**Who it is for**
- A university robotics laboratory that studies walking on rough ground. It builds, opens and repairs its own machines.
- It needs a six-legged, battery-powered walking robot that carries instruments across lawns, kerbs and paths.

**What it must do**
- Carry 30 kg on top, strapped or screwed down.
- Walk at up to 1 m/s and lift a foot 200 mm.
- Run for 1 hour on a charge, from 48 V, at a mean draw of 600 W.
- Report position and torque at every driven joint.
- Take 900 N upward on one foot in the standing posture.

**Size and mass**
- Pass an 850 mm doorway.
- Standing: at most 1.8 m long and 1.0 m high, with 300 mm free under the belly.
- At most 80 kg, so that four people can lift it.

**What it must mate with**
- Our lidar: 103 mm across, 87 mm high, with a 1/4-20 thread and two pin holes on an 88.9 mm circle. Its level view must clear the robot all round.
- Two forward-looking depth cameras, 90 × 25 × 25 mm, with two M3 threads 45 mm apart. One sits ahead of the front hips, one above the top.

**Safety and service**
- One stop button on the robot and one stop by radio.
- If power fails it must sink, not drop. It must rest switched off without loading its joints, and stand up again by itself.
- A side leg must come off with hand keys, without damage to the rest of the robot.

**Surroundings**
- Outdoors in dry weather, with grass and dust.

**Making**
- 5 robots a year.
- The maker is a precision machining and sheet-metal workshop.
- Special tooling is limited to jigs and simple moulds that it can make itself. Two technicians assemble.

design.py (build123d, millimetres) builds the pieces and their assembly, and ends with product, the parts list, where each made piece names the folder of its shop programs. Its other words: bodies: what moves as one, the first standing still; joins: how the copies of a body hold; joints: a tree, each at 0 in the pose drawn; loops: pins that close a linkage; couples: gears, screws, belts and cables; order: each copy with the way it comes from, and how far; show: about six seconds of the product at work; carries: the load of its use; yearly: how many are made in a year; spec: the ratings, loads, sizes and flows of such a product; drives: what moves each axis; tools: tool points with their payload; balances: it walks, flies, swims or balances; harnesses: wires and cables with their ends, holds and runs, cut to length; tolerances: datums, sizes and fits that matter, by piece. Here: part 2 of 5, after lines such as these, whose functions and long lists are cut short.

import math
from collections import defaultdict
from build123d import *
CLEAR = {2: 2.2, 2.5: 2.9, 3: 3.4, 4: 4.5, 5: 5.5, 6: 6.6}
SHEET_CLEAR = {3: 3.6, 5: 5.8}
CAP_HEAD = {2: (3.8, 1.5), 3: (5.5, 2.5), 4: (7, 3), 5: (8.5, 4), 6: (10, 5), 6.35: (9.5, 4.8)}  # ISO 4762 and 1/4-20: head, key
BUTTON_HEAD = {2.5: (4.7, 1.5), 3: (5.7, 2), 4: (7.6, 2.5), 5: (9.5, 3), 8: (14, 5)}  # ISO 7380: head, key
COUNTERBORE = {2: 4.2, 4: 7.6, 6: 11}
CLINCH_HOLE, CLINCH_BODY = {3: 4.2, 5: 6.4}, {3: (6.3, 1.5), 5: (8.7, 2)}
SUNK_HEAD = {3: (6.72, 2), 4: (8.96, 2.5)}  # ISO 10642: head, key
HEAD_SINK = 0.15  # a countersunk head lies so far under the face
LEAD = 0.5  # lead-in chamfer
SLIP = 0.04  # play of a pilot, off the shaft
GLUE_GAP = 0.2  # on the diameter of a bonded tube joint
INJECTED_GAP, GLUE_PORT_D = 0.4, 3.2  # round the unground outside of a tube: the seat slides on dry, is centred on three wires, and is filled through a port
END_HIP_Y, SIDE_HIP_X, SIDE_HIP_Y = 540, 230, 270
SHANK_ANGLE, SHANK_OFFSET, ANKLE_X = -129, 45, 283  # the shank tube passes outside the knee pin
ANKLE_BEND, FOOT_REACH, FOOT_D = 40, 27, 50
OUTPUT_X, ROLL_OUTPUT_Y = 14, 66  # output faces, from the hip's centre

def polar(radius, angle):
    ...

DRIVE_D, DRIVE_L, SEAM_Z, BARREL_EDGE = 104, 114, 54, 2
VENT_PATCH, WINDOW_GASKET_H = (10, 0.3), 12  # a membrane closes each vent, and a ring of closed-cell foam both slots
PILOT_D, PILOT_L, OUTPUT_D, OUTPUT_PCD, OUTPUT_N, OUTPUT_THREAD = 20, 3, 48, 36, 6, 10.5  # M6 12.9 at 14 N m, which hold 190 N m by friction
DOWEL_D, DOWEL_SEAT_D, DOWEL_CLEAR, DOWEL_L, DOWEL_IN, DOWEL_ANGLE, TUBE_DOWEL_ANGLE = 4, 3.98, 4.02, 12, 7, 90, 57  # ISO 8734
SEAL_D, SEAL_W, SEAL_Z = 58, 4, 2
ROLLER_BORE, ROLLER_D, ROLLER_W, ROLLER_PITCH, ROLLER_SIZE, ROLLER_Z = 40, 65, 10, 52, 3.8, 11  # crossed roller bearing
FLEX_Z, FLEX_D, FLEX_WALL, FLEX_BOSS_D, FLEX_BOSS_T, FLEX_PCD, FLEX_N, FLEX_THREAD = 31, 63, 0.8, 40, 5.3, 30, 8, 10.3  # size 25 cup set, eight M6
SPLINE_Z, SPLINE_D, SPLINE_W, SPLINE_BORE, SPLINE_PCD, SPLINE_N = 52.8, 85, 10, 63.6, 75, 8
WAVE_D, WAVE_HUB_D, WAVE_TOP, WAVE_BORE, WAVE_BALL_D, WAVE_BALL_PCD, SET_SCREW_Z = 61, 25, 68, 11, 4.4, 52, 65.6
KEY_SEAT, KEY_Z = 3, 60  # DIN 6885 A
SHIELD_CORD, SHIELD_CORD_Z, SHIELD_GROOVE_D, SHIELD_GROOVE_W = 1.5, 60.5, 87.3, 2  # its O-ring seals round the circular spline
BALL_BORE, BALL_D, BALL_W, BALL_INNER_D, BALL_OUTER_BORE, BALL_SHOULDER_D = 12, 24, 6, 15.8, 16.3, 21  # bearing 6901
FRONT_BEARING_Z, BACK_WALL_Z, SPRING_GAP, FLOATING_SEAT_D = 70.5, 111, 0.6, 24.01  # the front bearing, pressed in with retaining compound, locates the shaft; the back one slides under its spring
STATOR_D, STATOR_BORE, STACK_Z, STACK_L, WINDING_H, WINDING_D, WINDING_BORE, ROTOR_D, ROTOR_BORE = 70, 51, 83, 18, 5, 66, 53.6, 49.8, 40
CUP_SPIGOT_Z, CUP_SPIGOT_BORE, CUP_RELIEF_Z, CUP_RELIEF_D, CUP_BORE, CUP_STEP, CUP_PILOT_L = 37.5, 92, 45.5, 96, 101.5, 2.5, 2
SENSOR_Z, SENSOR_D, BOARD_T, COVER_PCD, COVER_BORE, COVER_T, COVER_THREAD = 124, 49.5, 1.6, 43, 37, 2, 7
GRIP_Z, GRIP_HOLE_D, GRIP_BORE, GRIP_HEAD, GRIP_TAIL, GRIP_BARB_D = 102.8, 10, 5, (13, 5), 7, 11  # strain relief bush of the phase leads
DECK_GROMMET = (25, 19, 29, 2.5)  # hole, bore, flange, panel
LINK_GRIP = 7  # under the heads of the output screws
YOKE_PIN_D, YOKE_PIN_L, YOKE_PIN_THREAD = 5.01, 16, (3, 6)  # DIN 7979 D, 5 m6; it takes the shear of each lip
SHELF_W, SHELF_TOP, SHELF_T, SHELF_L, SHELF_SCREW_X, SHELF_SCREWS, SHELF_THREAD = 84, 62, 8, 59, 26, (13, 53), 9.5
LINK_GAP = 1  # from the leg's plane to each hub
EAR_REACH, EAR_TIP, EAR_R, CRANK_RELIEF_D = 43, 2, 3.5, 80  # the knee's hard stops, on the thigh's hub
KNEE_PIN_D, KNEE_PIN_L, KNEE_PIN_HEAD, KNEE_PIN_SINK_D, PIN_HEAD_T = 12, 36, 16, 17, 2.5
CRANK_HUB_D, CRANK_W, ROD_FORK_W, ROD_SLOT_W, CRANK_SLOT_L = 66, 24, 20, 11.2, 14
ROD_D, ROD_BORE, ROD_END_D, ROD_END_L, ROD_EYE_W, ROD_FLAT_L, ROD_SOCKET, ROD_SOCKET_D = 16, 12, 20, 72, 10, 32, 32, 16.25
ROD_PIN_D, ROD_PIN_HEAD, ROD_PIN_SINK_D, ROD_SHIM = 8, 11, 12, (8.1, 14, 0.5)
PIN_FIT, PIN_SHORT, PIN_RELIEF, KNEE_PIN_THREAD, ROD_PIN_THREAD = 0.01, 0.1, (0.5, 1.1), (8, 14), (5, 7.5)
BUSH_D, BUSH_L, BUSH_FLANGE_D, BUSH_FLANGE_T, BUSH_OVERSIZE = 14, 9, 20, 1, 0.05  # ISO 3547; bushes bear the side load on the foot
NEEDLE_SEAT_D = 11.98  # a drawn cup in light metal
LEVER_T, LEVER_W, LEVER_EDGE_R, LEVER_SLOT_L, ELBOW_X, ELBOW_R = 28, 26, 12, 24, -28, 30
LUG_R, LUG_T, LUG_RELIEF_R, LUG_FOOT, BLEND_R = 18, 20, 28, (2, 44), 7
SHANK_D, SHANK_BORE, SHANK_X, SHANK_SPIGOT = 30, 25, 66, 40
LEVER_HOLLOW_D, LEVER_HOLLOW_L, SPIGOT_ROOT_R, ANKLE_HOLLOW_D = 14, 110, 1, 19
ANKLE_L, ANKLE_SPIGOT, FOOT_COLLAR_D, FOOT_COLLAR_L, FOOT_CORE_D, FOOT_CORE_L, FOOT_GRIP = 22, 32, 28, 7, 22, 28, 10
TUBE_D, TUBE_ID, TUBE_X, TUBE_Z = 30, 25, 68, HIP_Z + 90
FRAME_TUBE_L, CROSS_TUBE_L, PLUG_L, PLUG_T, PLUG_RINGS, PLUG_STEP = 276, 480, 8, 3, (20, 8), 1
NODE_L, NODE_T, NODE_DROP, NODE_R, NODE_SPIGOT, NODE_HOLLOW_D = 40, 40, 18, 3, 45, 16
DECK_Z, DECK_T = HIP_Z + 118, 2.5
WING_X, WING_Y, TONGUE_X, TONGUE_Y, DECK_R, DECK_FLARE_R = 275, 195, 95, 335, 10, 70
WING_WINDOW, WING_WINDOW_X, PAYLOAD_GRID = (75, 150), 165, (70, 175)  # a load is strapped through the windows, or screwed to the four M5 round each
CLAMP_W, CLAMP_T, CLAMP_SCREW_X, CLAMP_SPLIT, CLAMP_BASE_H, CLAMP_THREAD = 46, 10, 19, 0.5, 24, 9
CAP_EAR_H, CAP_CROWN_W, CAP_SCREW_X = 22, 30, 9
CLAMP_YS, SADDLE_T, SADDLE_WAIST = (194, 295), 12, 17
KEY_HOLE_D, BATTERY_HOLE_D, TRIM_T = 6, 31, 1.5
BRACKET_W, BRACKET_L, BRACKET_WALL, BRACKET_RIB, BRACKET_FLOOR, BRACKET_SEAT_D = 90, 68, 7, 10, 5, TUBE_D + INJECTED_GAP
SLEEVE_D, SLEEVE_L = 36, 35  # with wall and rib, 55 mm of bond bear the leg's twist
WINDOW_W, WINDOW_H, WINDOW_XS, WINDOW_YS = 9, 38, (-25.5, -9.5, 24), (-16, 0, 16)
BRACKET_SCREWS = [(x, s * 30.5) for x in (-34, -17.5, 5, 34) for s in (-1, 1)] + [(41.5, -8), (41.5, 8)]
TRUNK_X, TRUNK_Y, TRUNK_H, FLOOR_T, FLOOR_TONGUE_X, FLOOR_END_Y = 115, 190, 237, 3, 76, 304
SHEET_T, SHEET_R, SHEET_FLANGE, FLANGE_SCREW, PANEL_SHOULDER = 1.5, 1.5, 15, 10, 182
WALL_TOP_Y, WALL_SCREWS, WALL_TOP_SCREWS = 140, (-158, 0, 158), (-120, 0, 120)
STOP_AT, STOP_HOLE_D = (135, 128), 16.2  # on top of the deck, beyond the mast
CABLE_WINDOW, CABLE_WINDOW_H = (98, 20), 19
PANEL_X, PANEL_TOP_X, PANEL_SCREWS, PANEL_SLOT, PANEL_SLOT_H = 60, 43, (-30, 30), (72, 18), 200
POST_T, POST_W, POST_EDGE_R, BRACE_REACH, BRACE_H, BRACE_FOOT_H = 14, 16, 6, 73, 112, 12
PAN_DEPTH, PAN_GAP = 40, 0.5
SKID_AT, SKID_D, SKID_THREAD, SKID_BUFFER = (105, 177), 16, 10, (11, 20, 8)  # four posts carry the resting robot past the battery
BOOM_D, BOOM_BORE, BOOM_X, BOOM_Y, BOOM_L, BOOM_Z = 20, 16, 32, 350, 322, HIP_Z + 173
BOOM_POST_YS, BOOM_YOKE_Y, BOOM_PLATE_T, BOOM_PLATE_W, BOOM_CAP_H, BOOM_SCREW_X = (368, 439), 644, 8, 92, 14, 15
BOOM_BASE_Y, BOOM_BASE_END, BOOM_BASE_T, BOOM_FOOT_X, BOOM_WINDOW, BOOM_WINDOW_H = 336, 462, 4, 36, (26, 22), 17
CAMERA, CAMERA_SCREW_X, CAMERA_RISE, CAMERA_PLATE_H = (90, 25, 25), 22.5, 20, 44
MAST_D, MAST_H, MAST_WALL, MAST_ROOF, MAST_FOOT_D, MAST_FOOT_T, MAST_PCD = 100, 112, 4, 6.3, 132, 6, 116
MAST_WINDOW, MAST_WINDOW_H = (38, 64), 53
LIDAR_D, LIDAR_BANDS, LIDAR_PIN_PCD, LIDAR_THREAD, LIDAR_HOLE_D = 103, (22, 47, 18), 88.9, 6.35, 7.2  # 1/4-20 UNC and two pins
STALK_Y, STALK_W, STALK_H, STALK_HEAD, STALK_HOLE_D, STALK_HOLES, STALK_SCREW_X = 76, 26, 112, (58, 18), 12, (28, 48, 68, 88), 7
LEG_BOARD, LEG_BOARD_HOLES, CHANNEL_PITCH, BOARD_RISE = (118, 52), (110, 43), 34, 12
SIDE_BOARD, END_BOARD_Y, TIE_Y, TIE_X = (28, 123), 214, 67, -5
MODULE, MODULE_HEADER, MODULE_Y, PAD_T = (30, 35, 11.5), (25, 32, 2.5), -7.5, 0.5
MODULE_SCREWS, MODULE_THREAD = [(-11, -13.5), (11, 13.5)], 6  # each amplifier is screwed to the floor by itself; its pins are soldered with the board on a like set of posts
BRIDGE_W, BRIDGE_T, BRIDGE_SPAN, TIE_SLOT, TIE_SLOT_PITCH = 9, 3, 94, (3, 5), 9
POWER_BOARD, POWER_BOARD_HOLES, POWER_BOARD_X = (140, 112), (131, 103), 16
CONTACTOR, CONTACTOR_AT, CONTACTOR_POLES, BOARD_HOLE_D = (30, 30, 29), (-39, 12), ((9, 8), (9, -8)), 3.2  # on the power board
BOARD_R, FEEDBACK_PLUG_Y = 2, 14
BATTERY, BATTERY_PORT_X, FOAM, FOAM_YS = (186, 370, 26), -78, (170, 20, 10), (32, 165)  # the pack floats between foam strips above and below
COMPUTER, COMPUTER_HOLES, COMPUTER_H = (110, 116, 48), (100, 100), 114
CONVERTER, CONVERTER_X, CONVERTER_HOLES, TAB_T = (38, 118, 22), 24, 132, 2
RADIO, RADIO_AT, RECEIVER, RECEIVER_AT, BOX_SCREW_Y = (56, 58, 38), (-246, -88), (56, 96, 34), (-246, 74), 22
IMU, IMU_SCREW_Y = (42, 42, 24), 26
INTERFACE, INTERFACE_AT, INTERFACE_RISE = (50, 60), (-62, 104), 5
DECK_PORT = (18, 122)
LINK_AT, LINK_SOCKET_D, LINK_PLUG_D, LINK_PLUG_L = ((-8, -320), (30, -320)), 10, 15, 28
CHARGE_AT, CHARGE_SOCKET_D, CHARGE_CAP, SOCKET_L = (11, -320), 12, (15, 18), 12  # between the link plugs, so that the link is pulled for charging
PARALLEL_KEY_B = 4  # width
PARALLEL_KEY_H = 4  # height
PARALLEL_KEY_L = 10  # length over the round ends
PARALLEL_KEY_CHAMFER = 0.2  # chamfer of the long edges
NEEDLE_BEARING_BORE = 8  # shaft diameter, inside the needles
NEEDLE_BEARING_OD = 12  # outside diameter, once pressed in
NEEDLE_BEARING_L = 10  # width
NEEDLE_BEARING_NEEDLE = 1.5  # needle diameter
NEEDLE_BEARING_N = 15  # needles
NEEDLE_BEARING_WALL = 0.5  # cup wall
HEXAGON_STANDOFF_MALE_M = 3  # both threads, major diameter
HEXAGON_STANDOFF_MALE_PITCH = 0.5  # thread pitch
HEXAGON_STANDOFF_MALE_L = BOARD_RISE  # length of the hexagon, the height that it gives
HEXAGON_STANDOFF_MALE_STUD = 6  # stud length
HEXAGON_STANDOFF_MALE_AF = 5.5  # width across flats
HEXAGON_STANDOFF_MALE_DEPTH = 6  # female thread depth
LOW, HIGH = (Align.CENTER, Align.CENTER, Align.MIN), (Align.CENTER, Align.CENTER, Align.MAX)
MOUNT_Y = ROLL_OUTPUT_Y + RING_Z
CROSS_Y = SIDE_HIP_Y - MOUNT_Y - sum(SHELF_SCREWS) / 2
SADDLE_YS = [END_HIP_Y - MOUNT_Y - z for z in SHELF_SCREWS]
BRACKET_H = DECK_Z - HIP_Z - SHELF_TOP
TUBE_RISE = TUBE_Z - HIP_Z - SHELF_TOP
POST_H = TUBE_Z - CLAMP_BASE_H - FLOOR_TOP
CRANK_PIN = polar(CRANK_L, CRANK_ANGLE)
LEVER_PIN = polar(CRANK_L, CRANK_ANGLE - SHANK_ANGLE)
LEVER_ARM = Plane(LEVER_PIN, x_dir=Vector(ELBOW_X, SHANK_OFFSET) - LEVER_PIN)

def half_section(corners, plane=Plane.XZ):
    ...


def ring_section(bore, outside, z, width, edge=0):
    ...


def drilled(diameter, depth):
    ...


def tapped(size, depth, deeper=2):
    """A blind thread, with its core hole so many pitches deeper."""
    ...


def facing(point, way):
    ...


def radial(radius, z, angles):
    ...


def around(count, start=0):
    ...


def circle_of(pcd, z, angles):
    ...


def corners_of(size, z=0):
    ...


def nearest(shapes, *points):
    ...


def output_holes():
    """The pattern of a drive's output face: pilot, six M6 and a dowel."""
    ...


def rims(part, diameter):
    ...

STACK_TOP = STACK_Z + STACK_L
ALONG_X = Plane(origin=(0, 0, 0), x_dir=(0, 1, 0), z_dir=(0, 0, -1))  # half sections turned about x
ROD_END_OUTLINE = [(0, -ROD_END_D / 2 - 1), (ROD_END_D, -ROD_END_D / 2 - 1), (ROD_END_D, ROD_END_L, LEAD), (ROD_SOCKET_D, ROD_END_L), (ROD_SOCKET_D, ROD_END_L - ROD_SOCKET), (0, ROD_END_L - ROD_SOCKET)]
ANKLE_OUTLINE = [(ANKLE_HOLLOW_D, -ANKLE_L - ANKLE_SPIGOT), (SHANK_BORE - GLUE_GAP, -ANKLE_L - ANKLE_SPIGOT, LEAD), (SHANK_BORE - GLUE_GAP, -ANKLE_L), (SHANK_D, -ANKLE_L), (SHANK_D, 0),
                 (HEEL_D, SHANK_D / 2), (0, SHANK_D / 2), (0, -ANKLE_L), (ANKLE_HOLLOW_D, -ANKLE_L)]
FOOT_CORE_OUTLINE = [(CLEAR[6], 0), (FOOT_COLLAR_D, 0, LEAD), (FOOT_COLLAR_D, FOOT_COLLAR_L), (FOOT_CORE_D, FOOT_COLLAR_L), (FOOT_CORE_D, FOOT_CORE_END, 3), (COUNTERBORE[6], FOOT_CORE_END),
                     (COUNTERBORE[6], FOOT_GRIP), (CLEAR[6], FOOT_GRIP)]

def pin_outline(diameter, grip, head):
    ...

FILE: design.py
def make_crank():
    sweep_centre = Vector(CRANK_PIN.X, CRANK_PIN.Y - CRANK_PIN.X)
    with BuildPart() as crank:
        with BuildSketch(mode=Mode.PRIVATE) as plate:  # the hook clears the rod when the knee straightens
            SlotArc(CenterArc(sweep_centre, CRANK_PIN.X, 90, 90, mode=Mode.PRIVATE), CRANK_W)
            Rectangle(CRANK_W, sweep_centre.Y, align=(Align.CENTER, Align.MIN))
            Circle(CRANK_HUB_D / 2)
            fillet(nearest(plate.vertices(), (CRANK_W / 2, CRANK_HUB_D / 2), (-CRANK_W / 2, CRANK_HUB_D / 2)), BLEND_R)
        extrude(plate.sketch, amount=ROD_FORK_W / 2, both=True)
        with Locations((0, 0, -OUTPUT_X)):
            Cylinder(CRANK_HUB_D / 2, OUTPUT_X, align=LOW)
        with Locations((0, 0, -LINK_GAP)):  # room for the thigh's hub
            Cylinder(CRANK_RELIEF_D / 2, ROD_FORK_W, align=LOW, mode=Mode.SUBTRACT)
        with Locations(CRANK_PIN):
            Box(2 * CRANK_SLOT_L, 2 * CRANK_W, ROD_SLOT_W, mode=Mode.SUBTRACT)
            Hole(ROD_PIN_D / 2)
        output_holes()
        chamfer(rims(crank, PILOT_D).sort_by(Axis.Z)[0], LEAD)
        with Locations(circle_of(OUTPUT_PCD, 0, around(OUTPUT_N))):
            drilled(COUNTERBORE[6], OUTPUT_X - LINK_GRIP)
    return crank.part


def make_rod_end():
    with BuildPart() as end:
        revolve(half_section(ROD_END_OUTLINE, ALONG_X), Axis.X)
        with BuildSketch():  # the round nose
            Circle(ROD_END_D / 2 + LEAD)
            Rectangle(ROD_END_L, ROD_END_D + 2 * LEAD, align=(Align.MIN, Align.CENTER))
        extrude(amount=ROD_END_D, both=True, mode=Mode.INTERSECT)
        with Locations([(0, 0, s * (ROD_EYE_W + ROD_END_D) / 2) for s in (-1, 1)]):
            Box(2 * ROD_FLAT_L, 2 * ROD_END_D, ROD_END_D, mode=Mode.SUBTRACT)
        Hole(NEEDLE_SEAT_D / 2)
        chamfer(rims(end, NEEDLE_SEAT_D), LEAD)
    return end.part


def lever_outline():
    """Knee lug, lever arm and the shank's head seen along the knee pin; the head runs on past its shoulder."""
    elbow = Vector(ELBOW_X, SHANK_OFFSET)
    along = (elbow - LEVER_PIN).normalized()
    side = Vector(-along.Y, along.X) * (LEVER_W / 2)
    outer, inner, end = SHANK_OFFSET + SHANK_D / 2, SHANK_OFFSET - SHANK_D / 2, SHANK_X + SHANK_SPIGOT + 2 * LEVER_T
    back = LEVER_PIN + side + along * ((outer - (LEVER_PIN + side).Y) / along.Y)
    throat = LEVER_PIN - side + along * ((inner - (LEVER_PIN - side).Y) / along.Y)
    heel, toe = (Vector(x, inner) for x in LUG_FOOT)
    touch = polar(LUG_R, math.degrees(math.atan2(toe.Y, toe.X) - math.acos(LUG_R / toe.length)))
    with BuildSketch() as outline:
        with BuildLine():
            Polyline(LEVER_PIN - side, throat, heel, (heel.X, 0), touch, toe, (end, inner), (end, outer), back, LEVER_PIN + side)
            ThreePointArc(LEVER_PIN + side, LEVER_PIN - along * (LEVER_W / 2), LEVER_PIN - side)
        make_face()
        Circle(LUG_R)
        crotch = (inner - LUG_R) / 2
        Rectangle(heel.X, inner, align=Align.MIN)
        with Locations((0, LUG_R + crotch)):
            Circle(crotch, mode=Mode.SUBTRACT)
        fillet(nearest(outline.vertices(), back, throat, toe), ELBOW_R)
        fillet(outline.vertices().group_by(Axis.X)[-1], LEVER_W / 2)
    return outline.sketch


def make_knee_lever():
    spigot_end = facing((SHANK_X + SHANK_SPIGOT, SHANK_OFFSET, 0), (1, 0, 0))
    with BuildPart() as lever:
        extrude(lever_outline(), amount=LEVER_T / 2, both=True)
        fillet(lever.edges().group_by(Axis.Z)[0] + lever.edges().group_by(Axis.Z)[-1], LEVER_EDGE_R)
        split(bisect_by=Plane.YZ.offset(SHANK_X), keep=Keep.BOTTOM)
        with Locations(spigot_end):
            Cylinder((SHANK_BORE - GLUE_GAP) / 2, SHANK_SPIGOT, align=HIGH)
            chamfer(lever.edges().group_by(Axis.X)[-1], LEAD)
            fillet(rims(lever, SHANK_BORE - GLUE_GAP).sort_by(Axis.X)[0], SPIGOT_ROOT_R)
        with Locations([facing((0, 0, s * LEVER_T), (0, 0, s)) for s in (-1, 1)]):  # the fork's ears sweep here
            drilled(2 * LUG_RELIEF_R, LEVER_T - LUG_T / 2)
        Hole(BUSH_D / 2)
        chamfer(rims(lever, BUSH_D), LEAD)
        with Locations(spigot_end):
            drilled(LEVER_HOLLOW_D, LEVER_HOLLOW_L)
        with Locations([facing(LEVER_PIN + Vector(0, 0, s * LEVER_T), (0, 0, s)) for s in (-1, 1)]):
            drilled(ROD_PIN_SINK_D, LEVER_T - ROD_FORK_W / 2)
        with Locations(LEVER_ARM):  # the rod's eye swings in this slot from stop to stop
            Box(2 * LEVER_SLOT_L, 2 * LEVER_W, ROD_SLOT_W, mode=Mode.SUBTRACT)
            Hole(ROD_PIN_D / 2)
    return lever.part


ANKLE_FACE = Plane(origin=(0, 0, 0), x_dir=(0, 0, 1), z_dir=polar(1, -ANKLE_BEND))


def make_ankle():
    with BuildPart() as ankle:
        revolve(half_section(ANKLE_OUTLINE, ALONG_X), Axis.X)
        split(bisect_by=ANKLE_FACE, keep=Keep.BOTTOM)
        with Locations(ANKLE_FACE):
            tapped(6, 11.5)
    return ankle.part


def make_foot_core():
    with BuildPart() as core:
        revolve(half_section(FOOT_CORE_OUTLINE), Axis.Z)
    return core.part


def make_foot_ball():
    mouth = FOOT_COLLAR_L - FOOT_REACH
    with BuildPart() as ball:
        Sphere(FOOT_D / 2)
        split(bisect_by=Plane.XY.offset(mouth))
        with Locations((0, 0, mouth)):
            Cylinder((FOOT_CORE_D + 0.1) / 2, FOOT_CORE_L, align=LOW, mode=Mode.SUBTRACT)
        chamfer(rims(ball, FOOT_CORE_D + 0.1).sort_by(Axis.Z)[-1], 3)
    return ball.part


def make_knee_pin():
    with BuildPart() as pin:
        revolve(half_section(pin_outline(KNEE_PIN_D, KNEE_PIN_L, KNEE_PIN_HEAD)), Axis.Z)
        with Locations(pin.faces().sort_by(Axis.Z)[0]):
            tapped(*KNEE_PIN_THREAD)
    return pin.part


def make_rod_pin():
    with BuildPart() as pin:
        revolve(half_section(pin_outline(ROD_PIN_D, ROD_FORK_W, ROD_PIN_HEAD)), Axis.Z)
        with Locations(pin.faces().sort_by(Axis.Z)[0]):
            tapped(*ROD_PIN_THREAD)
    return pin.part


# ======== Frame: clamps stand in the xy plane, y up, the tubes' axes on y = 0
def clamp_screw_places(tubes, height):
    return [facing((x + s * CLAMP_SCREW_X, height, 0), (0, 1, 0)) for x in tubes for s in (-1, 1)]


def make_clamp_cap():
    with BuildPart() as cap:
        with BuildSketch():
            with Locations((0, CLAMP_SPLIT)):
                Rectangle(CLAMP_W, DECK_Z - TUBE_Z - CLAMP_SPLIT, align=(Align.CENTER, Align.MIN))
            Circle(TUBE_D / 2, mode=Mode.SUBTRACT)
        extrude(amount=CLAMP_T / 2, both=True)
        with Locations([(s * CLAMP_W / 2, CAP_EAR_H) for s in (-1, 1)]):  # the screw heads lie under the deck
            Box(CLAMP_W - CAP_CROWN_W, CLAMP_T, CLAMP_T, align=(Align.CENTER, Align.MIN, Align.CENTER), mode=Mode.SUBTRACT)
        with Locations(clamp_screw_places([0], 0)):
            Hole(CLEAR[4] / 2)
        with Locations([facing((s * CAP_SCREW_X, DECK_Z - TUBE_Z, 0), (0, 1, 0)) for s in (-1, 1)]):
            tapped(4, CLAMP_THREAD)
    return cap.part


def make_clamp_base():
    with BuildPart() as base:
        with BuildSketch():
            with Locations((0, -CLAMP_SPLIT)):
                Rectangle(CLAMP_W, CLAMP_BASE_H - CLAMP_SPLIT, align=(Align.CENTER, Align.MAX))
            Circle(TUBE_D / 2, mode=Mode.SUBTRACT)
        extrude(amount=CLAMP_T / 2, both=True)
        with Locations(clamp_screw_places([0], -CLAMP_SPLIT)):
            tapped(4, CLAMP_THREAD)
        with Locations(facing((0, 0, 0), (0, 1, 0))):  # for a post
            CounterBoreHole(CLEAR[4] / 2, COUNTERBORE[4] / 2, CLAMP_BASE_H - 4)
    return base.part


def make_saddle():
    with BuildPart() as saddle:
        with BuildSketch():
            with Locations((0, -CLAMP_SPLIT)):
                Rectangle(2 * TUBE_X + CLAMP_W, TUBE_RISE - CLAMP_SPLIT, align=(Align.CENTER, Align.MAX))
            RectangleRounded(2 * TUBE_X - CLAMP_W, 2 * (TUBE_RISE - SADDLE_WAIST), BLEND_R, mode=Mode.SUBTRACT)
            with GridLocations(2 * TUBE_X, 0, 2, 1):
                Circle(TUBE_D / 2, mode=Mode.SUBTRACT)
        extrude(amount=SADDLE_T / 2, both=True)
        with Locations([facing((s * SHELF_SCREW_X, 0, 0), (0, 1, 0)) for s in (-1, 1)]):
            Hole(CLEAR[5] / 2)
        with Locations(clamp_screw_places([-TUBE_X, TUBE_X], -CLAMP_SPLIT)):
            tapped(4, CLAMP_THREAD)
    return saddle.part


NODE_PORT = facing((0, -NODE_DROP, 0), (0, -1, 0))
SLEEVE_END = -BRACKET_W / 2 - SLEEVE_L
BRACKET_PORTS = [Pos(SLEEVE_END + (SLEEVE_L + BRACKET_RIB) / 2, 0, TUBE_RISE + SLEEVE_D / 2), Pos(BRACKET_RIB / 2, 0, BRACKET_H)]


def make_frame_node():
    """Bonded round a cross tube; its spigots carry the bending from a frame tube into a spine tube."""
    with BuildPart() as node:
        with BuildSketch() as side:
            with Locations((0, -NODE_DROP)):
                Rectangle(NODE_L, DECK_Z - TUBE_Z + NODE_DROP, align=(Align.CENTER, Align.MIN))
            fillet(side.vertices().group_by(Axis.Y)[0], NODE_R)
        extrude(amount=NODE_T / 2, both=True)
        with Locations([facing((s * (NODE_L / 2 + NODE_SPIGOT), 0, 0), (s, 0, 0)) for s in (-1, 1)]):
            Cylinder((TUBE_ID - GLUE_GAP) / 2, NODE_SPIGOT, align=HIGH)
            chamfer(node.edges().group_by(Axis.X)[0] + node.edges().group_by(Axis.X)[-1], LEAD)
            drilled(NODE_HOLLOW_D, NODE_SPIGOT - NODE_R)
        Hole(BRACKET_SEAT_D / 2)
        chamfer(rims(node, BRACKET_SEAT_D), LEAD)
        with Locations(NODE_PORT):
            drilled(GLUE_PORT_D, NODE_DROP)
        with Locations([facing((s * CAP_SCREW_X, DECK_Z - TUBE_Z, 0), (0, 1, 0)) for s in (-1, 1)]):
            tapped(4, CLAMP_THREAD)
    return node.part


PLUG_OUTLINE = [(0, -PLUG_L), (TUBE_ID - GLUE_GAP, -PLUG_L, LEAD), (TUBE_ID - GLUE_GAP, 0), (TUBE_D, 0), (TUBE_D, PLUG_T, 1), (PLUG_RINGS[0], PLUG_T),
                (PLUG_RINGS[0], PLUG_T - PLUG_STEP), (PLUG_RINGS[1], PLUG_T - PLUG_STEP), (PLUG_RINGS[1], PLUG_T - 2 * PLUG_STEP), (0, PLUG_T - 2 * PLUG_STEP)]


def make_tube_plug():
    with BuildPart() as plug:
        revolve(half_section(PLUG_OUTLINE), Axis.Z)
    return plug.part


def make_hip_bracket():
    """+x is outboard; the cross tube is bonded into the sleeve, the inner wall and the rib."""
    cells = ((BRACKET_RIB - BRACKET_W / 2, 0), (BRACKET_RIB, BRACKET_W / 2 - BRACKET_WALL))
    with BuildPart() as bracket:
        with BuildSketch():
            RectangleRounded(BRACKET_W, BRACKET_L, BRACKET_WALL)
        extrude(amount=BRACKET_H)
        with BuildSketch(Plane.XY.offset(BRACKET_FLOOR)):
            for x0, x1 in cells:
                with Locations(((x0 + x1) / 2, 0)):
                    RectangleRounded(x1 - x0, BRACKET_L - 2 * BRACKET_WALL, BLEND_R + 1.5)
        extrude(amount=BRACKET_H, mode=Mode.SUBTRACT)
        with BuildSketch(Plane.XZ):
            with Locations([(x, TUBE_RISE) for x in WINDOW_XS]):
                SlotOverall(WINDOW_H, WINDOW_W, rotation=90)
        extrude(amount=BRACKET_L, both=True, mode=Mode.SUBTRACT)
        with BuildSketch(Plane.YZ.offset(BRACKET_W / 2)):
            with Locations([(y, TUBE_RISE) for y in WINDOW_YS]):
                SlotOverall(WINDOW_H, WINDOW_W, rotation=90)
        extrude(amount=-2 * BRACKET_WALL, mode=Mode.SUBTRACT)
        with Locations(facing((SLEEVE_END, 0, TUBE_RISE), (-1, 0, 0))):
            Cylinder(SLEEVE_D / 2, SLEEVE_L, align=HIGH)
            fillet(rims(bracket, SLEEVE_D).sort_by(Axis.X)[-1], SPIGOT_ROOT_R)
            drilled(BRACKET_SEAT_D, 2 * BRACKET_RIB - SLEEVE_END)
            chamfer(rims(bracket, BRACKET_SEAT_D).sort_by(Axis.X)[0], 2 * LEAD)
        with Locations(BRACKET_PORTS):
            drilled(GLUE_PORT_D, TUBE_D / 2)
        with Locations((0, 0, BRACKET_FLOOR)):
            with GridLocations(2 * SHELF_SCREW_X, SHELF_SCREWS[1] - SHELF_SCREWS[0], 2, 2):
                drilled(CLEAR[5], BRACKET_FLOOR)
        with Locations([(x, y, BRACKET_H) for x, y in BRACKET_SCREWS]):
            tapped(3, 6.5)
    return bracket.part


def make_braced_post():
    """x runs toward the trunk, y up."""
    half = POST_W / 2
    with BuildPart() as post:
        with BuildSketch() as side:
            Polygon((-half, 0), (half, 0), (half, BRACE_H - POST_W), (BRACE_REACH - half, BRACE_FOOT_H + half), (BRACE_REACH - half, 0), (BRACE_REACH + half, 0),
                    (BRACE_REACH + half, BRACE_FOOT_H + 3), (half, BRACE_H), (half, POST_H), (-half, POST_H), align=None)
            fillet(nearest(side.vertices(), (half, BRACE_H - POST_W), (BRACE_REACH - half, BRACE_FOOT_H + half), (half, BRACE_H)), BLEND_R)
        extrude(amount=POST_T / 2, both=True)
        fillet(post.edges().filter_by(Axis.Y).group_by(Axis.X)[0], POST_EDGE_R)
        with Locations(facing((0, POST_H, 0), (0, 1, 0)), facing((0, 0, 0), (0, -1, 0)), facing((BRACE_REACH, 0, 0), (0, -1, 0))):
            tapped(4, 10.5)
    return post.part


def both_ends(points):
    """The rear half is the front half turned through 180 degrees."""
    return [(s * x, s * y) for s in (1, -1) for x, y in points]


DECK_CLAMP_SCREWS = both_ends([(s * TUBE_X + t * CAP_SCREW_X, y) for y in CLAMP_YS for s in (-1, 1) for t in (-1, 1)] + [(s * TUBE_X, CROSS_Y + t * CAP_SCREW_X) for s in (-1, 1) for t in (-1, 1)])
DECK_BRACKET_SCREWS = both_ends([(s * (SIDE_HIP_X + x), CROSS_Y + y) for s in (-1, 1) for x, y in BRACKET_SCREWS])
DECK_WALL_SCREWS = both_ends([(TRUNK_X - FLANGE_SCREW, y) for y in WALL_TOP_SCREWS] + [(x, FLOOR_END_Y - FLANGE_SCREW) for x in PANEL_SCREWS])
LEG_SCREWS = [(s * SIDE_HIP_X + t * SHELF_SCREW_X, SIDE_HIP_Y - MOUNT_Y - z) for s in (-1, 1) for t in (-1, 1) for z in SHELF_SCREWS]  # a key reaches them through the deck
BOX_SCREWS = [(x, y + s * BOX_SCREW_Y) for x, y in (RADIO_AT, RECEIVER_AT) for s in (-1, 1)]
MAST_SCREWS = [tuple(polar(MAST_PCD / 2, a))[:2] for a in around(4, 45)]
IMU_SCREWS = [(0, s * IMU_SCREW_Y) for s in (-1, 1)]
INTERFACE_SCREWS = [(INTERFACE_AT[0], INTERFACE_AT[1] + s * IMU_SCREW_Y) for s in (-1, 1)]
STALK_SCREWS = [(s * STALK_SCREW_X, STALK_Y) for s in (-1, 1)]
SADDLE_SCREWS = [(s * TUBE_X + t * CAP_SCREW_X, y) for y in SADDLE_YS for s in (-1, 1) for t in (-1, 1)]
PAYLOAD_SCREWS = both_ends([(WING_WINDOW_X + p.position.X, p.position.Y) for p in corners_of(PAYLOAD_GRID)])
BOOM_FOOT_SCREWS = [(s * BOOM_FOOT_X, y) for y in BOOM_POST_YS for s in (-1, 1)]


def make_deck():
    with BuildPart() as deck:
        with BuildSketch() as plan:
            RectangleRounded(2 * WING_X, 2 * WING_Y, BRACKET_WALL)
            RectangleRounded(2 * TONGUE_X, 2 * TONGUE_Y, DECK_R)
            fillet(nearest(plan.vertices(), *both_ends([(TONGUE_X, WING_Y), (-TONGUE_X, WING_Y)])), DECK_FLARE_R)
            for diameter, places in ((CLEAR[4], DECK_CLAMP_SCREWS + STALK_SCREWS), (SHEET_CLEAR[3], DECK_BRACKET_SCREWS + DECK_WALL_SCREWS + BOX_SCREWS),
                                     (CLINCH_HOLE[3], MAST_SCREWS + IMU_SCREWS + INTERFACE_SCREWS), (CLINCH_HOLE[5], PAYLOAD_SCREWS), (KEY_HOLE_D, both_ends(LEG_SCREWS)),
                                     (DECK_GROMMET[0], both_ends([DECK_PORT])), (LINK_SOCKET_D + 0.2, LINK_AT), (CHARGE_SOCKET_D + 0.2, [CHARGE_AT]), (STOP_HOLE_D, [STOP_AT])):
                with Locations(*places):
                    Circle(diameter / 2, mode=Mode.SUBTRACT)
            with GridLocations(2 * WING_WINDOW_X, 0, 2, 1):
                RectangleRounded(*WING_WINDOW, DECK_R, mode=Mode.SUBTRACT)
        extrude(amount=DECK_T)
    return deck.part


BOARD_PLACES = [Pos(-SIDE_BOARD[0], SIDE_BOARD[1]) * Rot(0, 0, 90), Pos(0, END_BOARD_Y), Pos(*SIDE_BOARD) * Rot(0, 0, -90)]  # +y of a board faces its leg
BRIDGE_SCREWS = [Pos(s * LEG_BOARD_HOLES[0] / 2, TIE_Y) for s in (-1, 1)]
CHANNELS = [(k * CHANNEL_PITCH, MODULE_Y) for k in (-1, 0, 1)]
CHANNEL_SCREWS = [(x + u, y + v) for x, y in CHANNELS for u, v in MODULE_SCREWS]
FLOOR_MODULE_SCREWS = both_ends([tuple((b * Pos(*p)).position)[:2] for b in BOARD_PLACES for p in CHANNEL_SCREWS])
POWER_POSTS = [Pos(POWER_BOARD_X, 0) * p for p in corners_of(POWER_BOARD_HOLES)]
FLOOR_THREADS = both_ends([tuple((b * p).position)[:2] for b in BOARD_PLACES for p in corners_of(LEG_BOARD_HOLES) + BRIDGE_SCREWS]) + [tuple(p.position)[:2] for p in POWER_POSTS]
PANEL_FOOT_SCREWS = both_ends([(x, FLOOR_END_Y - FLANGE_SCREW) for x in PANEL_SCREWS])
POST_SCREWS = both_ends([(s * TUBE_X, CLAMP_YS[1] - reach) for s in (-1, 1) for reach in (0, BRACE_REACH)])
WALL_FOOT_SCREWS = both_ends([(TRUNK_X - FLANGE_SCREW, y) for y in WALL_SCREWS])
SKIDS = both_ends([(s * SKID_AT[0], SKID_AT[1]) for s in (-1, 1)])


def make_floor_plate():
    with BuildPart() as floor:
        with BuildSketch() as plan:
            RectangleRounded(2 * TRUNK_X, 2 * TRUNK_Y, FLOOR_T)
            RectangleRounded(2 * FLOOR_TONGUE_X, 2 * FLOOR_END_Y, FLOOR_T)
            fillet(nearest(plan.vertices(), *both_ends([(FLOOR_TONGUE_X, TRUNK_Y), (-FLOOR_TONGUE_X, TRUNK_Y)])), DECK_R)
            for diameter, places in ((CLEAR[4], POST_SCREWS), (SHEET_CLEAR[3], WALL_FOOT_SCREWS + PANEL_FOOT_SCREWS + FLOOR_MODULE_SCREWS), (3, FLOOR_THREADS),
                                     (BATTERY_HOLE_D, [(BATTERY_PORT_X, 0)])):
                with Locations(*places):
                    Circle(diameter / 2, mode=Mode.SUBTRACT)
        extrude(amount=FLOOR_T)
        with Locations([(x, y, FLOOR_T) for x, y in SKIDS]):  # sunk, as the walls stand straight over the skids
            CounterSinkHole(CLEAR[4] / 2, SUNK_HEAD[4][0] / 2 + HEAD_SINK, FLOOR_T, 90)
    return floor.part


def folded(plane, *corners):
    """The section of bent sheet whose middle runs through the corners."""
    with BuildSketch(plane) as section:
        with BuildLine():
            FilletPolyline(*corners, radius=SHEET_R + SHEET_T / 2)
        trace(line_width=SHEET_T)
    return section.sketch


def channel_section():
    """A wall from floor to deck: its outer face on y = 0, both flanges toward -y."""
    mid = SHEET_T / 2
    return folded(Plane.YZ, (-SHEET_FLANGE, mid), (-mid, mid), (-mid, TRUNK_H - mid), (-SHEET_FLANGE, TRUNK_H - mid))


WALL_WINDOWS = [(s * SIDE_BOARD[1], CABLE_WINDOW_H) for s in (-1, 1)]
COMPUTER_SCREWS = [(sx * COMPUTER_HOLES[0] / 2, COMPUTER_H + sz * COMPUTER_HOLES[1] / 2) for sx in (-1, 1) for sz in (-1, 1)]
CONVERTER_SCREWS = [(-CONVERTER_X, COMPUTER_H + s * CONVERTER_HOLES / 2) for s in (-1, 1)]


def make_side_wall():
    with BuildPart() as wall:
        extrude(channel_section(), amount=TRUNK_Y, both=True)
        with BuildSketch(Plane.XZ):
            with Locations([(s * (WALL_TOP_Y + TRUNK_Y / 2), PANEL_SHOULDER + TRUNK_H / 2) for s in (-1, 1)]):  # the cross tubes pass
                RectangleRounded(TRUNK_Y, TRUNK_H, BLEND_R)
            with Locations(*WALL_WINDOWS):
                RectangleRounded(*CABLE_WINDOW, BLEND_R)
        extrude(amount=SHEET_FLANGE, mode=Mode.SUBTRACT)
        with Locations([(x, -FLANGE_SCREW, SHEET_T) for x in WALL_SCREWS], [(x, -FLANGE_SCREW, TRUNK_H) for x in WALL_TOP_SCREWS]):
            drilled(CLINCH_HOLE[3], SHEET_T)
    return wall.part


def make_end_panel():
    with BuildPart() as panel:
        extrude(channel_section(), amount=PANEL_X, both=True)
        with BuildSketch(Plane.XZ):
            with Locations([(s * (PANEL_TOP_X + TRUNK_Y / 2), PANEL_SHOULDER + TRUNK_H / 2) for s in (-1, 1)]):  # beside the tube clamps
                RectangleRounded(TRUNK_Y, TRUNK_H, BLEND_R)
            with Locations((0, CABLE_WINDOW_H)):
                RectangleRounded(*CABLE_WINDOW, BLEND_R)
            with Locations((0, PANEL_SLOT_H)):
                RectangleRounded(*PANEL_SLOT, BLEND_R)
            with Locations(*COMPUTER_SCREWS):
                Circle(CLEAR[3] / 2)
            with Locations(*CONVERTER_SCREWS):
                Circle(CLINCH_HOLE[3] / 2)
        extrude(amount=SHEET_FLANGE, mode=Mode.SUBTRACT)
        with Locations([(x, -FLANGE_SCREW, z) for x in PANEL_SCREWS for z in (SHEET_T, TRUNK_H)]):
            drilled(CLINCH_HOLE[3], SHEET_T)
    return panel.part


PAN_H, PAN_CORNER = PAN_DEPTH + SHEET_T - PAN_GAP, SHEET_R + SHEET_T + 1


def make_belly_pan():
    mid = SHEET_T / 2
    with BuildPart() as pan:
        for plane, across, along in ((Plane.XZ, TRUNK_X, TRUNK_Y), (Plane.YZ, TRUNK_Y, TRUNK_X)):
            extrude(folded(plane, (mid - across, PAN_H), (mid - across, mid), (across - mid, mid), (across - mid, PAN_H)), amount=along - PAN_CORNER, both=True)
        with Locations(*SKIDS):
            Hole(SHEET_CLEAR[5] / 2)
        with Locations(*WALL_FOOT_SCREWS):  # a key reaches the walls' screws
            Hole(KEY_HOLE_D / 2)
    return pan.part


SKID_OUTLINE = [(0, 0), (SKID_D, 0, SHEET_R), (SKID_D, PAN_DEPTH, LEAD), (0, PAN_DEPTH)]


def make_skid_post():
    with BuildPart() as post:
        revolve(half_section(SKID_OUTLINE), Axis.Z)
        with Locations((0, 0, PAN_DEPTH)):
            tapped(4, SKID_THREAD)
        with Locations(Rot(180, 0, 0)):
            tapped(5, SKID_THREAD)
    return post.part


def make_tie_bridge():
    with BuildPart() as bridge:
        Box(LEG_BOARD[0], BRIDGE_W, BRIDGE_T, align=LOW)
        Box(BRIDGE_SPAN + 2 * BRIDGE_T, BRIDGE_W, BOARD_RISE, align=LOW)
        with GridLocations((BRIDGE_SPAN + BRIDGE_T) / 3, 0, 3, 1):  # a tie passes under each bay
            Box((BRIDGE_SPAN - 2 * BRIDGE_T) / 3, BRIDGE_W, BOARD_RISE - BRIDGE_T, align=LOW, mode=Mode.SUBTRACT)
        with Locations([(k * CHANNEL_PITCH + TIE_X, 0) for k in (-1, 0, 1)]):
            with GridLocations(TIE_SLOT_PITCH, 0, 2, 1):
                Box(*TIE_SLOT, BOARD_RISE, align=LOW, mode=Mode.SUBTRACT)
        with GridLocations(LEG_BOARD_HOLES[0], 0, 2, 1):
            Hole(SHEET_CLEAR[3] / 2)
    return bridge.part


def bare_board(size, holes, *terminals):
    with BuildPart() as board:
        with BuildSketch():
            RectangleRounded(*size, BOARD_R)
            with Locations(*corners_of(holes), *terminals):
                Circle(BOARD_HOLE_D / 2, mode=Mode.SUBTRACT)
        extrude(amount=BOARD_T)
    return board.part


def make_leg_board():
    return bare_board(LEG_BOARD, LEG_BOARD_HOLES)

def make_power_board():
    return bare_board(POWER_BOARD, POWER_BOARD_HOLES, *[Pos(*CONTACTOR_AT) * Pos(*pole) for pole in CONTACTOR_POLES])


# ======== Camera boom and mast
def make_boom_base():
    with BuildPart() as base:
        with BuildSketch():
            with Locations((0, BOOM_BASE_Y)):
                RectangleRounded(2 * TUBE_X + CLAMP_W + 4, BOOM_BASE_END - BOOM_BASE_Y, 4, align=(Align.CENTER, Align.MIN))
            with Locations(*SADDLE_SCREWS, *BOOM_FOOT_SCREWS):
                Circle(CLEAR[4] / 2, mode=Mode.SUBTRACT)
            with Locations((0, sum(BOOM_POST_YS) / 2)):
                RectangleRounded(BOOM_PLATE_W, 2 * BOOM_D, DECK_R, mode=Mode.SUBTRACT)
        extrude(amount=BOOM_BASE_T)
    return base.part


def boom_half(height):
    """Half of a clamp on both boom tubes, hanging below their axes."""
    with BuildSketch() as half:
        with Locations((0, -CLAMP_SPLIT)):
            Rectangle(BOOM_PLATE_W, height - CLAMP_SPLIT, align=(Align.CENTER, Align.MAX))
        fillet(half.vertices().group_by(Axis.Y)[0], 4)
        with GridLocations(2 * BOOM_X, 0, 2, 1):
            Circle(BOOM_D / 2, mode=Mode.SUBTRACT)
    return half.sketch


BOOM_SCREW_PLACES = [facing((s * BOOM_SCREW_X, -CLAMP_SPLIT, 0), (0, 1, 0)) for s in (-1, 1)]
BOOM_POST_H = BOOM_Z - DECK_Z - BOOM_BASE_T


def make_boom_post():
    with BuildPart() as post:
        extrude(boom_half(BOOM_POST_H), amount=BOOM_PLATE_T / 2, both=True)
        with BuildSketch():
            with Locations([(s * (BOOM_WINDOW[0] / 2 + 3), BOOM_WINDOW_H - BOOM_POST_H) for s in (-1, 1)]):
                RectangleRounded(*BOOM_WINDOW, BLEND_R)
        extrude(amount=BOOM_PLATE_T, both=True, mode=Mode.SUBTRACT)
        with Locations(BOOM_SCREW_PLACES, [facing((s * BOOM_FOOT_X, -BOOM_POST_H, 0), (0, -1, 0)) for s in (-1, 1)]):
            tapped(4, 9)
    return post.part


def make_boom_yoke():
    with BuildPart() as yoke:
        extrude(boom_half(BOOM_CAP_H), amount=BOOM_PLATE_T / 2, both=True)
        with Locations(BOOM_SCREW_PLACES):
            Hole(4 / 2)
    return yoke.part


def make_boom_cap():
    with BuildPart() as cap:
        extrude(boom_half(BOOM_CAP_H), amount=BOOM_PLATE_T / 2, both=True)
        with Locations(BOOM_SCREW_PLACES):
            Hole(CLEAR[4] / 2)
    return cap.part


def make_camera_plate():
    with BuildPart() as plate:
        with BuildSketch():
            with Locations((0, -BOOM_CAP_H)):
                RectangleRounded(BOOM_PLATE_W, CAMERA_PLATE_H, DECK_R, align=(Align.CENTER, Align.MIN))
        extrude(amount=BOOM_PLATE_T / 2, both=True)
        with GridLocations(2 * BOOM_X, 0, 2, 1):
            Hole((BOOM_D + 0.1) / 2)
        with Locations([(s * CAMERA_SCREW_X, CAMERA_RISE) for s in (-1, 1)]):
            Hole(CLEAR[3] / 2)
    return plate.part


def make_camera_stalk():
    with BuildPart() as stalk:
        with BuildSketch() as front:
            Rectangle(STALK_W, STALK_H, align=(Align.CENTER, Align.MIN))
            with Locations((0, STALK_H)):
                RectangleRounded(*STALK_HEAD, 4)
            fillet(nearest(front.vertices(), *[(s * STALK_W / 2, STALK_H - STALK_HEAD[1] / 2) for s in (-1, 1)]), BLEND_R)
        extrude(amount=BOOM_PLATE_T / 2, both=True)
        with Locations([(0, y) for y in STALK_HOLES]):
            Hole(STALK_HOLE_D / 2)
        with Locations([(s * CAMERA_SCREW_X, STALK_H) for s in (-1, 1)]):
            Hole(CLEAR[3] / 2)
        with Locations([facing((s * STALK_SCREW_X, 0, 0), (0, -1, 0)) for s in (-1, 1)]):
            tapped(4, 9)
    return stalk.part


def make_mast():
    bore = MAST_D - 2 * MAST_WALL
    with BuildPart() as mast:
        revolve(half_section([(bore, 0), (MAST_FOOT_D, 0), (MAST_FOOT_D, MAST_FOOT_T, 1), (MAST_D, MAST_FOOT_T, MAST_WALL), (MAST_D, MAST_H), (LIDAR_HOLE_D, MAST_H),
                              (LIDAR_HOLE_D, MAST_H - MAST_ROOF), (bore, MAST_H - MAST_ROOF, 2 * MAST_ROOF)]), Axis.Z)
        with BuildSketch(Plane.XZ, Plane.YZ):
            with Locations((0, MAST_WINDOW_H)):
                RectangleRounded(*MAST_WINDOW, MAST_WALL)
        extrude(amount=MAST_D, both=True, mode=Mode.SUBTRACT)
        with Locations(*MAST_SCREWS):
            Hole(SHEET_CLEAR[3] / 2)
        with Locations(circle_of(LIDAR_PIN_PCD, MAST_H, around(2))):
            drilled(DOWEL_D + GLUE_GAP, DOWEL_IN)
    return mast.part


def make_battery_pad():
    with BuildPart() as pad:
        with BuildSketch():
            RectangleRounded(FOAM[0], FOAM[1], 2)
        extrude(amount=FOAM[2])
    return pad.part


# ======== Bought parts
def hex_socket(across, top, depth):
    with BuildSketch(Plane.XY.offset(top)) as socket:
        RegularPolygon(across / 2, 6, major_radius=False)
    extrude(socket.sketch, amount=-depth, mode=Mode.SUBTRACT)


def make_cap_screw(size, length):
    head, key = CAP_HEAD[size]
    with BuildPart() as screw:
        revolve(half_section([(0, -length), (size, -length, 0.12 * size), (size, 0), (head, 0), (head, size, 0.08 * size), (0, size)]), Axis.Z)
        hex_socket(key, size, 0.55 * size)
    return screw.part


def make_button_screw(size, length):
    head, key = BUTTON_HEAD[size]
    high = 0.55 * size
    with BuildPart() as screw:
        revolve(half_section([(0, -length), (size, -length, 0.1 * size), (size, 0), (head, 0), (head, 0.15 * high), (0.9 * head, 0.4 * high), (0.45 * head, high), (0, high)]), Axis.Z)
        hex_socket(key, high, 0.6 * high)
    return screw.part


def make_sunk_screw(size, length):
    head, key = SUNK_HEAD[size]
    with BuildPart() as screw:
        revolve(half_section([(0, -length), (size, -length, 0.1 * size), (size, (size - head) / 2), (head, 0), (0, 0)]), Axis.Z)
        hex_socket(key, 0, 0.45 * size)
    return screw.part


def make_set_screw(size, length):
    with BuildPart() as screw:
        revolve(half_section([(0, -length), (size, -length, 0.12 * size), (size, 0), (0, 0)]), Axis.Z)
        hex_socket(size / 2, 0, size / 2)
    return screw.part


def make_ring(bore, outside, width, edge=0):
    with BuildPart() as ring:
        revolve(ring_section(bore, outside, 0, width, edge), Axis.Z)
    return ring.part


def make_block(size):
    with BuildPart() as block:
        Box(*size, align=LOW)
    return block.part


def make_shank_tube():
    with BuildPart() as tube:  # its upper end is countersunk for the spigot's root
        revolve(half_section([(SHANK_BORE, 0, SPIGOT_ROOT_R), (SHANK_D, 0), (SHANK_D, SHANK_TUBE_L), (SHANK_BORE, SHANK_TUBE_L)]), Axis.Z)
    return tube.part


def make_pull_dowel():
    with BuildPart() as dowel:
        revolve(ring_section(0, YOKE_PIN_D, -YOKE_PIN_L, YOKE_PIN_L, 0.4), Axis.Z)
        drilled(*YOKE_PIN_THREAD)
    return dowel.part


def make_clinch_nut(size):
    hole, (body, high) = CLINCH_HOLE[size], CLINCH_BODY[size]
    with BuildPart() as nut:
        revolve(half_section([(size, -0.9), (hole, -0.9), (hole, 0), (body, 0), (body, high), (size, high)]), Axis.Z)
    return nut.part


def make_standoff(size, across, length):
    with BuildPart() as standoff:
        with BuildSketch():
            RegularPolygon(across / 2, 6, major_radius=False)
        extrude(amount=length)
        with Locations((0, 0, length)):
            drilled(size, length)
    return standoff.part


def make_grommet(hole, bore, flange, panel):
    lip = 1.8
    with BuildPart() as grommet:
        revolve(half_section([(bore, -panel - lip, 0.3), (flange, -panel - lip, LEAD), (flange, -panel, LEAD), (hole, -panel), (hole, 0), (flange, 0, LEAD), (flange, lip, LEAD), (bore, lip, 0.3)]), Axis.Z)
    return grommet.part


def make_strain_relief():
    """Its halves close on the leads as it snaps into the hole."""
    (head, high), neck, behind = GRIP_HEAD, GRIP_HOLE_D - 0.1, (CUP_BORE - DRIVE_D) / 2 - 0.35
    with BuildPart() as bush:
        revolve(half_section([(GRIP_BORE, -GRIP_TAIL), (neck - 2, -GRIP_TAIL), (GRIP_BARB_D, behind), (neck, behind), (neck, 0), (head, 0), (head, high, 1), (GRIP_BORE, high, LEAD)]), Axis.Z)
        Box(head, 1, GRIP_TAIL, align=HIGH, mode=Mode.SUBTRACT)
    return bush.part


def make_parallel_key_key():
    with BuildPart() as key:
        with BuildSketch():
            SlotOverall(PARALLEL_KEY_L, PARALLEL_KEY_B)
        extrude(amount=PARALLEL_KEY_H)
        chamfer(key.faces().sort_by(Axis.Z)[0].edges() + key.faces().sort_by(Axis.Z)[-1].edges(), PARALLEL_KEY_CHAMFER)
    return key.part


def make_needle_bearing_cup():
    with BuildPart() as cup:
        Cylinder(NEEDLE_BEARING_OD / 2, NEEDLE_BEARING_L)
        fillet(cup.edges().filter_by(GeomType.CIRCLE), 0.8 * NEEDLE_BEARING_WALL)  # drawn and rolled over
        Cylinder(NEEDLE_BEARING_OD / 2 - NEEDLE_BEARING_WALL, NEEDLE_BEARING_L - 2 * NEEDLE_BEARING_WALL, mode=Mode.SUBTRACT)
        Cylinder(NEEDLE_BEARING_BORE / 2 + 0.2 * NEEDLE_BEARING_NEEDLE, NEEDLE_BEARING_L, mode=Mode.SUBTRACT)  # the lips keep the cage in
    return Pos(0, 0, NEEDLE_BEARING_L / 2) * cup.part


def make_needle_bearing_needles():
    middle, room = (NEEDLE_BEARING_BORE + NEEDLE_BEARING_NEEDLE) / 2, NEEDLE_BEARING_L - 2 * NEEDLE_BEARING_WALL
    with BuildPart() as needles:
        Cylinder(middle + 0.25 * NEEDLE_BEARING_NEEDLE, room - 0.2)  # the cage
        Cylinder(middle - 0.2 * NEEDLE_BEARING_NEEDLE, room, mode=Mode.SUBTRACT)
        with PolarLocations(middle, NEEDLE_BEARING_N):
            Cylinder(NEEDLE_BEARING_NEEDLE / 2 - 0.01, room - 0.4 * NEEDLE_BEARING_NEEDLE - 0.6)
    return Pos(0, 0, NEEDLE_BEARING_L / 2) * needles.part


def make_hexagon_standoff_male_standoff():
    up, down = (Align.CENTER, Align.CENTER, Align.MIN), (Align.CENTER, Align.CENTER, Align.MAX)
    with BuildPart() as standoff:
        Cylinder(0.59 * HEXAGON_STANDOFF_MALE_AF, HEXAGON_STANDOFF_MALE_L, align=up)
        chamfer(standoff.edges().filter_by(GeomType.CIRCLE), 0.08 * HEXAGON_STANDOFF_MALE_AF)  # turned ends, which cut the hexagon's corners
        with BuildSketch():
            RegularPolygon(HEXAGON_STANDOFF_MALE_AF / 2, 6, major_radius=False, rotation=30)
        extrude(amount=HEXAGON_STANDOFF_MALE_L, mode=Mode.INTERSECT)
        with Locations((0, 0, HEXAGON_STANDOFF_MALE_L)):
            Cylinder(HEXAGON_STANDOFF_MALE_M / 2, HEXAGON_STANDOFF_MALE_DEPTH, align=down, mode=Mode.SUBTRACT)  # female thread, at its major diameter
        Cylinder(HEXAGON_STANDOFF_MALE_M / 2 - 0.65 * HEXAGON_STANDOFF_MALE_PITCH, 1.5 * HEXAGON_STANDOFF_MALE_PITCH, align=down)  # undercut
        with Locations((0, 0, -1.5 * HEXAGON_STANDOFF_MALE_PITCH)):
            Cylinder(HEXAGON_STANDOFF_MALE_M / 2, HEXAGON_STANDOFF_MALE_STUD - 1.5 * HEXAGON_STANDOFF_MALE_PITCH, align=down)  # stud
        chamfer(standoff.edges().group_by(Axis.Z)[0], 0.6 * HEXAGON_STANDOFF_MALE_PITCH)
    return standoff.part


def make_output_seal():
    with BuildPart() as seal:
        revolve(half_section([(OUTPUT_D + 2, 0), (SEAL_D, 0), (SEAL_D, SEAL_W, 0.3), (SEAL_D - 4, SEAL_W), (SEAL_D - 4, 1.5), (OUTPUT_D + 4, 1.5), (OUTPUT_D + 2, SEAL_W - LEAD), (OUTPUT_D, SEAL_W - 1)]), Axis.Z)
    return seal.part


def make_roller_ring(outer):
    """A ring of the crossed roller bearing; the rollers are one ridge on the inner ring."""
    half, mid = 0.7 * ROLLER_SIZE, ROLLER_W / 2
    land, rim = (ROLLER_PITCH + 0.5, ROLLER_D) if outer else (ROLLER_PITCH, ROLLER_BORE)
    with BuildPart() as ring:
        revolve(half_section([(land, 0), (rim, 0, LEAD), (rim, ROLLER_W, LEAD), (land, ROLLER_W), (land, mid + half), (land + 2 * half, mid), (land, mid - half)]), Axis.Z)
    return ring.part


def make_ball_ring(outer):
    """A ring of a rotor bearing; the balls are one ridge on the outer ring."""
    half, mid = BALL_W / 6, BALL_W / 2
    land, rim, edge = (BALL_OUTER_BORE, BALL_D, (0.3,)) if outer else (BALL_INNER_D, BALL_BORE, ())
    with BuildPart() as ring:
        revolve(half_section([(land, 0), (rim, 0, *edge), (rim, BALL_W, *edge), (land, BALL_W), (land, mid + half), (land - 2 * half, mid), (land, mid - half)]), Axis.Z)
    return ring.part


def make_knee_bush():
    bore, outside, end = KNEE_PIN_D + SLIP, BUSH_D + BUSH_OVERSIZE, BUSH_FLANGE_T - BUSH_L
    with BuildPart() as bush:
        revolve(half_section([(bore, end), (outside, end, 0.3), (outside, 0), (BUSH_FLANGE_D, 0), (BUSH_FLANGE_D, BUSH_FLANGE_T), (bore, BUSH_FLANGE_T, LEAD)]), Axis.Z)
    return bush.part


def make_edge_trim(width, height):
    """Rubber U-section round a cable window."""
    with BuildPart() as trim:
        with BuildSketch(Plane.XY, Plane.XY.offset(-SHEET_T - 1)):
            RectangleRounded(width + 2 * TRIM_T, height + 2 * TRIM_T, BLEND_R + TRIM_T)
        extrude(amount=1)
        with BuildSketch():
            RectangleRounded(width, height, BLEND_R)
        extrude(amount=-SHEET_T)
        with BuildSketch():
            RectangleRounded(width - 2 * TRIM_T, height - 2 * TRIM_T, BLEND_R - TRIM_T)
        extrude(amount=2 * SHEET_T, both=True, mode=Mode.SUBTRACT)
    return trim.part


def make_wave_spring():
    """Three waves, 0.2 higher than the gap that they sit in."""
    outside, strip = BALL_D - 0.6, 0.2
    low, high, reach = strip / 2, SPRING_GAP + strip / 2, BALL_SHOULDER_D / 2
    with BuildPart() as spring:
        with BuildSketch(Plane.XZ):
            wave = [(-1.2, low), (-0.9, low), (-0.6, high), (-0.4, high), (0.4, low), (0.6, low), (0.9, high), (1.2, high)]
            Polygon(*[(x * reach, z - strip) for x, z in wave], *[(x * reach, z) for x, z in reversed(wave)], align=None)
        extrude(amount=outside, both=True)
        revolve(ring_section(BALL_SHOULDER_D - 2, outside, -1, 3), Axis.Z, mode=Mode.INTERSECT)
    return spring.part


def make_amplifier():
    """The module stands off the board on the frame of its pin headers."""
    with BuildPart() as module:
        Box(*MODULE[:2], MODULE[2] - MODULE_HEADER[2], align=LOW)
        with BuildSketch(module.faces().sort_by(Axis.Z)[-1]):
            Rectangle(*MODULE_HEADER[:2])
            offset(amount=-4, mode=Mode.SUBTRACT)
        extrude(amount=MODULE_HEADER[2])
        with Locations([facing((x, y, 0), (0, 0, -1)) for x, y in MODULE_SCREWS]):
            drilled(3, MODULE_THREAD)
    return module.part


def make_thermal_pad():
    with BuildPart() as pad:
        Box(*MODULE[:2], PAD_T, align=LOW)
        with Locations(*MODULE_SCREWS):
            Hole(SHEET_CLEAR[3] / 2)
    return pad.part


def make_shield_ring():
    with BuildPart() as ring:
        Torus((SPLINE_D + SHIELD_GROOVE_D) / 4, SHIELD_CORD / 2)
    return ring.part


def make_vent_membrane():
    """As it sticks in the motor cup's bore, on the x axis."""
    across, thick = VENT_PATCH
    with BuildPart() as patch:
        with BuildSketch(Plane.YZ):
            Circle(across / 2)
        extrude(amount=DRIVE_D)
        revolve(ring_section(CUP_BORE - 2 * thick, CUP_BORE - SLIP, -across, 2 * across), Axis.Z, mode=Mode.INTERSECT)
    return patch.part


def make_circular_spline():
    with BuildPart() as spline:
        revolve(ring_section(SPLINE_BORE, SPLINE_D, SPLINE_Z, SPLINE_W, LEAD), Axis.Z)  # the fine teeth are smooth faces
        with PolarLocations(SPLINE_PCD / 2, 2 * SPLINE_N):  # every second hole takes a screw
            Hole(CLEAR[4] / 2)
    return spline.part


def make_flexspline():
    top, floor, bore = SPLINE_Z + SPLINE_W, FLEX_Z + FLEX_WALL / 2, FLEX_D - 2 * FLEX_WALL
    with BuildPart() as cup:
        revolve(half_section([(PILOT_D, FLEX_Z, LEAD), (FLEX_BOSS_D, FLEX_Z), (FLEX_BOSS_D, floor), (FLEX_D, floor, 3), (FLEX_D, top), (bore, top), (bore, floor + FLEX_WALL, 2.5),
                              (FLEX_BOSS_D, floor + FLEX_WALL), (FLEX_BOSS_D, FLEX_Z + FLEX_BOSS_T), (PILOT_D, FLEX_Z + FLEX_BOSS_T)]), Axis.Z)
        with PolarLocations(FLEX_PCD / 2, FLEX_N, 180 / FLEX_N):
            Hole(CLEAR[6] / 2)
    return cup.part


def make_wave_generator():
    top = SPLINE_Z + SPLINE_W - 0.6
    with BuildPart() as plug:  # cam, Oldham coupling and hub are one body
        revolve(half_section([(WAVE_BORE, SPLINE_Z), (WAVE_D, SPLINE_Z, LEAD), (WAVE_D, top), (WAVE_HUB_D, top), (WAVE_HUB_D, WAVE_TOP), (WAVE_BORE, WAVE_TOP, 0.2)]), Axis.Z)
        revolve(ring_section(WAVE_BALL_PCD - WAVE_BALL_D, WAVE_BALL_PCD + WAVE_BALL_D, top - 2, 2), Axis.Z, mode=Mode.SUBTRACT)  # between the races of its thin bearing
        with Locations((0, 0, WAVE_TOP)):
            Box(PARALLEL_KEY_B, KEY_SEAT + PARALLEL_KEY_B + 0.3, 2 * SPLINE_W, align=(Align.CENTER, Align.MIN, Align.MAX), mode=Mode.SUBTRACT)
        with Locations(radial(WAVE_HUB_D / 2, SET_SCREW_Z, [0])):
            drilled(4, WAVE_HUB_D / 2)
    return plug.part


def make_windings():
    with BuildPart() as windings:
        for z in (STACK_Z - WINDING_H, STACK_TOP):
            revolve(ring_section(WINDING_BORE, WINDING_D, z, WINDING_H, LEAD), Axis.Z)
    return windings.part
